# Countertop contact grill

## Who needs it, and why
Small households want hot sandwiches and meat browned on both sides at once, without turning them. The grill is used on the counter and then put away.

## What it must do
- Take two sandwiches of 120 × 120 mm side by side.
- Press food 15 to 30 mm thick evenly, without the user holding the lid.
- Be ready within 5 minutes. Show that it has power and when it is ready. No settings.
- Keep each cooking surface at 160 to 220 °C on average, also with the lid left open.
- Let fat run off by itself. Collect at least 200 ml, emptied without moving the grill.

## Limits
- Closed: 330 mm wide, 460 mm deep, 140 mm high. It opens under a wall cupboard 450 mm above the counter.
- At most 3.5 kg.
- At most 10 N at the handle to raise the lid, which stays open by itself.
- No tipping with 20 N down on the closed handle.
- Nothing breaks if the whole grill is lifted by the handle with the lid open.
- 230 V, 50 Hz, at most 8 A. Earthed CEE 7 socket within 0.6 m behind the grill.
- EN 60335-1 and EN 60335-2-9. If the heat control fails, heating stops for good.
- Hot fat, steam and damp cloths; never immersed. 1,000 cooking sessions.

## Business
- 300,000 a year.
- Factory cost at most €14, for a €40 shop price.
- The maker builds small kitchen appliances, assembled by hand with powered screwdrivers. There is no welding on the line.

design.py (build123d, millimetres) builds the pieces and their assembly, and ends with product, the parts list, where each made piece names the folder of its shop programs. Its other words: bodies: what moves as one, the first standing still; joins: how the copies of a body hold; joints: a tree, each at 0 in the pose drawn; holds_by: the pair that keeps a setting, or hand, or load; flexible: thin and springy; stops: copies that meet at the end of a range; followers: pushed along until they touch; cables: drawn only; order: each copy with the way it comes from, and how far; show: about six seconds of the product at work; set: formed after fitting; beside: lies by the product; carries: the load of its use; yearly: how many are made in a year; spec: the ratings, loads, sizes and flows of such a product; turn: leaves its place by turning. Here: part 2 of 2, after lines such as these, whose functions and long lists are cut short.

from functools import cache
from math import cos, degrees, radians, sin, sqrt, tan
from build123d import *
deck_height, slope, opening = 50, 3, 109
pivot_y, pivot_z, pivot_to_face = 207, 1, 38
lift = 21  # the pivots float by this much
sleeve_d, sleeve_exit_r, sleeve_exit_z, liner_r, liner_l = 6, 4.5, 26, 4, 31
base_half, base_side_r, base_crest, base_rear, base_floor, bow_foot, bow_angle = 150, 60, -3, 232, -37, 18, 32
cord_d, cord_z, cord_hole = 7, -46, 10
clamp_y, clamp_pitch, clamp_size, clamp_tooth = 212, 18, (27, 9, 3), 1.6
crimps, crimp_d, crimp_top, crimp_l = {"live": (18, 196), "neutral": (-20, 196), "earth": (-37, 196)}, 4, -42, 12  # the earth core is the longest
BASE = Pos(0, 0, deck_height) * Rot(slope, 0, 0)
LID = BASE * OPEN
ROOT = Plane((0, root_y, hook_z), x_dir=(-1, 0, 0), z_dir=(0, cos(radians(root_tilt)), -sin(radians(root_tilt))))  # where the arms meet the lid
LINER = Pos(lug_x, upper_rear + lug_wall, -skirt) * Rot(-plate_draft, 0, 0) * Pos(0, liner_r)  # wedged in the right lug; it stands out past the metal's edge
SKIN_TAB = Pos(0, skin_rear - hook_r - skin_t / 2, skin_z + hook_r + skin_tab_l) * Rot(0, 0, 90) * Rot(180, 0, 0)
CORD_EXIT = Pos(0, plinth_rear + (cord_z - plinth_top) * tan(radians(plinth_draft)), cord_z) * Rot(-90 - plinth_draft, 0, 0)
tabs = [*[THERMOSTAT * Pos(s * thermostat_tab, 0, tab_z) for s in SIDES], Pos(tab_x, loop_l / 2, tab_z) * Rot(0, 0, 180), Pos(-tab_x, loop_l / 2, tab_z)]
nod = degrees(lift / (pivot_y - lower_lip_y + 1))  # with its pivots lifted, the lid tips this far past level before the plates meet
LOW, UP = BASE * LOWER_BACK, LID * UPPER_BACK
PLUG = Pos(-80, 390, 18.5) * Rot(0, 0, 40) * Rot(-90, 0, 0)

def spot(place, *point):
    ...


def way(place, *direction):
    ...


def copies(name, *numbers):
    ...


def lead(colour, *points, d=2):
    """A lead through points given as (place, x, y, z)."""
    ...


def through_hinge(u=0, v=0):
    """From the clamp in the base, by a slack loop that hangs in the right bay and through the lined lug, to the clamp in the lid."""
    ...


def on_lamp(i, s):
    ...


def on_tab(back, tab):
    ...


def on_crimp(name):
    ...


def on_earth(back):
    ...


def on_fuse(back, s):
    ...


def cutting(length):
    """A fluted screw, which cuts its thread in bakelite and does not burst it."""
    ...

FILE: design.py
# Each plate has its own circuit: live, fuse, thermostat, heater, neutral. One lamp shows power, the other lies across the upper heater
stat_in, stat_out, heater_live, heater_neutral = tabs
cord_end = (BASE, 0, clamp_y - 10, cord_z)

cables = [
    lead("black rubber", (PLUG, 0, 0, 0), (PLUG, 0, 0, -25), (Pos(), -20, 310, 4), (BASE * CORD_EXIT, 0, 0, 30), (BASE * CORD_EXIT, 0, 0, 12),
         (BASE * CORD_EXIT, 0, 0, -4), (BASE, 0, clamp_y, cord_z), cord_end, d=cord_d),
    *[lead(colour, cord_end, (BASE, 0, clamp_y - 16, cord_z + 7), *on_crimp(name)) for name, colour in zip(crimps, ("brown rubber", "blue rubber", "green rubber"))],
    *[lead("brown silicone", *on_fuse(back, 1)[::-1], (back, -30, 28, -25), *on_tab(back, stat_in)) for back in (LOW, UP)],
    *[lead("red silicone", *on_tab(back, stat_out)[::-1], *on_tab(back, heater_live)) for back in (LOW, UP)],
    lead("brown silicone", *on_crimp("live")[::-1], (BASE, -20, 135, -30), *on_fuse(LOW, -1)),
    lead("blue silicone", *on_crimp("neutral")[::-1], (BASE, -16, 175, -27), *on_tab(LOW, heater_neutral)),
    lead("green silicone", *on_crimp("earth")[::-1], (BASE, -34, 182, -27), *on_earth(LOW)),
    # Three glass-braided leads cross the hinge inside one silicone-coated glass-fibre sleeve, their second insulation, which is clamped at both ends
    lead("black silicone", *through_hinge(), d=sleeve_d),
    lead("brown silicone", *on_crimp("live")[::-1], *through_hinge(-1.1, -0.6), (LID, 55, 78, -30), *on_fuse(UP, -1)),
    lead("blue silicone", *on_crimp("neutral")[::-1], (BASE, 5, 205, -28), *through_hinge(1.1, -0.6), (LID, 58, 64, -31), (LID, 30, 42, -31), *on_tab(UP, heater_neutral)),
    lead("green silicone", *on_crimp("earth")[::-1], (BASE, 0, 208, -25), *through_hinge(0, 1.2), (LID, 56, 62, -25), (LID, 45, 48, -25), *on_earth(UP)),
    lead("green silicone", *on_earth(UP)[::-1], (LID, 30, 30, -24), *on_tab(LID, SKIN_TAB)),
    *[lead(colour, *on_tab(UP, tab)[::-1], (LID, x, 90, -31), *on_lamp(i, s), d=1.2) for colour, tab, x, i, s in (
        ("brown silicone", stat_in, 4, 1, -1), ("blue silicone", heater_neutral, 14, 1, 1), ("red silicone", heater_live, -14, 0, -1), ("blue silicone", heater_neutral, -4, 0, 1))],
]

up, down, behind = way(BASE, 0, 0, 1), way(BASE, 0, 0, -1), way(LID, 0, 0, -1)


def fit_back(n, plate, side):
    """A plate, and all that its back carries."""
    steps = [copies("Heater", n), copies("Toothed washer", n), copies("Earth tag", n), copies("Earth screw", n), [f"Thermostat-{n}", f"Thermal fuse-{n}"], copies("Fuse clip", n),
             [*copies("Thermostat screw", 2 * n - 1, 2 * n), f"Clip screw-{n}"], copies("Heat shield", n), copies("Receptacle", *range(4 * n - 3, 4 * n + 1))]
    return [{"put": [plate]}, *[{"put": step, "from": side, "travel": 30} for step in steps]]


lid_copies = ["Lid housing-1", "Lid skin-1", "Left arm-1", "Right arm-1", "Handle bar-1", "Left hinge bracket-1", "Right hinge bracket-1",
              *[name for step in fit_back(2, "Upper plate-1", behind) for name in step["put"]], "Power lamp-1", "Heating lamp-1", "Receptacle-9", "Sleeve-1",
              *[copy for name in ("Bracket washer", "Bracket screw", "Arm screw", "Screw cap") for copy in copies(name, 1, 2, 3, 4)],
              *copies("Housing screw", 5, 6, 7, 8), *copies("Skin screw", 1, 2), "Cord clamp-3", *copies("Clamp screw", 5, 6)]
tab_owners = [f"{name}-{n}" for n in (1, 2) for name in ("Thermostat", "Thermostat", "Heater", "Heater")] + ["Lid skin-1"]

product = {
    "name": "Electric contact grill",
    "yearly": 300000,
    "pieces": {
        "Lower plate": {"folder": "lower_plate", "material": "aluminium A380", "finish": "#262626 paint", "set": True},
        "Upper plate": {"folder": "upper_plate", "material": "aluminium A380", "finish": "#262626 paint", "set": True},
        "Base housing": {"folder": "base_housing", "material": "bakelite", "finish": "black plastic"},
        "Lid housing": {"folder": "lid_housing", "material": "bakelite", "finish": "black plastic"},
        "Lid skin": {"folder": "lid_skin", "material": "galvanised steel DX51D", "finish": "#667a88 paint"},
        "Left arm": {"folder": "left_arm", "material": "bakelite", "finish": "black plastic"},
        "Right arm": {"folder": "right_arm", "material": "bakelite", "finish": "black plastic"},
        "Handle bar": {"folder": "handle_bar", "material": "stainless steel 304", "finish": "stainless steel"},
        "Left hinge bracket": {"folder": "left_hinge_bracket", "material": "stainless steel 430", "finish": "stainless steel"},
        "Right hinge bracket": {"folder": "right_hinge_bracket", "material": "stainless steel 430", "finish": "stainless steel"},
        "Drip tray": {"folder": "drip_tray", "material": "PP", "finish": "black plastic"},
        "Heat shield": {"folder": "heat_shield", "material": "aluminium 3003-H14", "finish": "aluminium"},
        "Fuse clip": {"folder": "fuse_clip", "material": "stainless spring steel 301", "finish": "stainless steel", "flexible": True},
        "Cord clamp": {"folder": "cord_clamp", "material": "PA6-GF30 V0", "finish": "white plastic"},
        "Heater": {"bought": "tubular heater 6.6 mm, 230 V 825 W, cold ends 25 mm", "material": "stainless steel 304", "finish": "steel", "grams": 75},
        "Thermostat": {"bought": "disc thermostat 190 C, 250 V 10 A, with a spring bracket", "material": "ceramic", "finish": "aluminium", "grams": 7},
        "Thermal fuse": {"bought": "thermal fuse 240 C, 250 V 10 A, with crimped leads, in a glass-fibre sleeve", "material": "glass", "finish": "white plastic", "grams": 3},
        "Power lamp": {"bought": "neon indicator lamp 230 V 0.2 W, red, T125, snap-in 8 mm, with leads", "material": "PC", "finish": "red plastic", "grams": 2},
        "Heating lamp": {"bought": "neon indicator lamp 230 V 0.2 W, amber, T125, snap-in 8 mm, with leads", "material": "PC", "finish": "orange plastic", "grams": 2},
        "Toothed washer": {"bought": "toothed lock washer DIN 6798 A 4.3", "material": "steel", "finish": "zinc steel"},
        "Bracket washer": {"bought": "toothed lock washer DIN 6798 A 3.2", "material": "stainless steel 304", "finish": "stainless steel"},
        "Earth tag": {"bought": "earth ring terminal M4", "material": "brass C260", "finish": "brass"},
        "Crimp": {"bought": "closed-end crimp connector 250 V 10 A", "material": "PA6", "finish": "white plastic", "grams": 1},
        "Sleeve": {"bought": "silicone sleeve 6 x 8 x 31, a bush for the hinge leads", "material": "silicone", "finish": "black rubber"},
        "Receptacle": {"bought": "flag push-on receptacle terminal 4.8 x 0.5, nickel-plated steel, for 0.5 to 1.5 mm2", "material": "steel", "finish": "steel"},
        "Screw cap": {"bought": "push-in blanking cap for a 9 mm hole", "material": "silicone", "finish": "#667a88 plastic"},
        "Grommet": {"bought": "cord grommet, 7 mm bore, for a 10 mm hole", "material": "rubber", "finish": "black rubber"},
        "Plug": {"bought": "mains plug CEE 7/7, 250 V 16 A, moulded on its rubber cord H05RR-F 3G1.0", "material": "PVC", "finish": "black plastic", "grams": 45},
        "Foot": {"bought": "push-in rubber foot 12 x 3, barbed stem for a 5.2 mm hole", "material": "rubber EPDM", "finish": "black rubber"},
        "Bracket screw": {"bought": "ISO7045 M3x8"},
        "Earth screw": {"bought": "ISO7045 M4x8"},
        "Housing screw": {"bought": "TAPPING 4.2x13"},
        "Arm screw": cutting(13),
        "Clamp screw": cutting(13),
        "Skin screw": cutting(9.5),
        "Thermostat screw": {"bought": "TAPPING 3.5x6.5"},
        "Clip screw": {"bought": "TAPPING 3.5x6.5"},
    },
    "bodies": {"base": ["Base housing-1"], "lid": lid_copies},
    "beside": ["Drip tray-1"],
    "joins": [["Lower plate-1", "Heater-1", "stake"], ["Upper plate-1", "Heater-2", "stake"], ["Grommet-1", "Base housing-1", "snap"],
              ["Power lamp-1", "Lid housing-1", "snap"], ["Heating lamp-1", "Lid housing-1", "snap"], *[[cap, "Lid skin-1", "snap"] for cap in copies("Screw cap", 1, 2, 3, 4)],
              ["Handle bar-1", "Left arm-1", "glue"], ["Handle bar-1", "Right arm-1", "glue"], *[[f"Receptacle-{n}", owner, "press"] for n, owner in enumerate(tab_owners, 1)],
              *[[foot, "Base housing-1", "snap"] for foot in copies("Foot", 1, 2)], *[[foot, "Base housing-1", "press"] for foot in copies("Foot", 3, 4)]],
    "joints": [{"name": "lid", "type": "turn-slide", "on": "base", "moves": "lid", "at": spot(BASE, 0, pivot_y, pivot_z), "axis": up, "about": [1, 0, 0],
                "range": {"turn": [0, opening + nod], "slide": [-lift, 0]}, "holds_by": "hand"}],  # open, its weight keeps the lid on the heels
    "followers": [{"joint": "lid.slide", "between": ["Upper plate-1", "Base housing-1", "Lower plate-1"], "toward": -1}],
    "stops": [{"joint": "lid.turn", "at": 0, "between": ["Lid housing-1", "Base housing-1"]},
              {"joint": "lid.turn", "at": opening + nod, "between": ["Upper plate-1", "Lower plate-1"]},
              {"joint": "lid.slide", "at": 0, "between": ["Right hinge bracket-1", "Lower plate-1"]},
              {"joint": "lid.slide", "at": -lift, "between": ["Right hinge bracket-1", "Base housing-1"]}],
    "carries": [{"on": ["Lower plate-1"], "newtons": 100}],
    "cables": cables,

    "order": [  # leads are pushed on or crimped as their parts go in, and are no steps of their own
        {"group": "handle", "steps": [{"put": ["Handle bar-1"]}, {"put": ["Left arm-1"], "from": [-1, 0, 0], "travel": 30}, {"put": ["Right arm-1"], "from": [1, 0, 0], "travel": 30}]},
        {"group": "cover", "steps": [  # the skin's earth and the lamps are connected while the lid is still open
            {"put": ["Lid housing-1"]},
            {"put": ["@handle"], "from": way(LID * Location(ROOT), 0, 0, 1), "travel": 30},
            {"put": copies("Arm screw", 1, 2, 3, 4), "from": way(LID * Location(ROOT), 0, 0, -1), "travel": 150},
            {"put": ["Lid skin-1"], "path": [way(LID, 0, 2.5, 0), way(LID, 0, 0, -80)]},
            {"put": [*copies("Skin screw", 1, 2), "Power lamp-1", "Heating lamp-1"], "from": behind, "travel": 25},
            {"put": ["Cord clamp-3", "Receptacle-9"], "from": way(LID, 0, 0, 1), "travel": 40},
            {"put": copies("Clamp screw", 5, 6), "from": way(LID, 0, 0, 1), "travel": 40}]},
        {"group": "lid", "steps": [
            *fit_back(2, "Upper plate-1", behind),
            {"put": ["Left hinge bracket-1", "Right hinge bracket-1"], "path": [way(BASE, 0, -20, 5)]},
            *[{"put": copies(name, 1, 2, 3, 4), "from": up, "travel": 10} for name in ("Bracket washer", "Bracket screw")],
            {"put": ["Sleeve-1"], "from": way(LID * LINER, 0, 0, -1), "travel": 50},
            {"put": ["@cover"], "from": behind, "travel": 70},
            {"put": copies("Housing screw", 5, 6, 7, 8), "from": behind, "travel": 40},
            {"put": copies("Screw cap", 1, 2, 3, 4), "from": behind, "travel": 10}]},
        {"group": "base", "steps": [
            {"put": ["Base housing-1"]},
            {"put": ["Grommet-1"], "from": way(BASE * CORD_EXIT, 0, 0, 1), "travel": 20},
            {"put": ["Plug-1"], "from": [0, 1, 0], "travel": 30},  # its cord is threaded through the grommet
            {"put": [*copies("Cord clamp", 1, 2), *copies("Crimp", 1, 2, 3)], "from": up, "travel": 60},
            {"put": copies("Clamp screw", 1, 2, 3, 4), "from": up, "travel": 60}]},
        *fit_back(1, "Lower plate-1", down),
        {"put": ["@lid"], "turn": {"at": spot(BASE, 0, pivot_y, pivot_z), "axis": [1, 0, 0], "angle": 45}, "path": [way(BASE, 0, 0, -12), way(BASE, 0, 60, 0)]},
        {"put": ["@base"], "from": down, "travel": 70},
        {"put": copies("Housing screw", 1, 2, 3, 4), "from": down, "travel": 50},
        {"put": copies("Foot", 1, 2, 3, 4), "from": [0, 0, -1], "travel": 10},
        {"put": ["Drip tray-1"], "from": [0, -1, 0], "travel": 60},
    ],
    "show": [{"move": {"lid.turn": opening}, "seconds": 2.2}, {"light": True, "seconds": 1.6}, {"move": {"lid.turn": 0}, "seconds": 2.2}],
    "spec": {"size": [2 * base_half, None, None], "grams": 3100, "volts": 230, "watts": 1650, "hot": {"Heater-1": 260, "Heater-2": 260}},
}
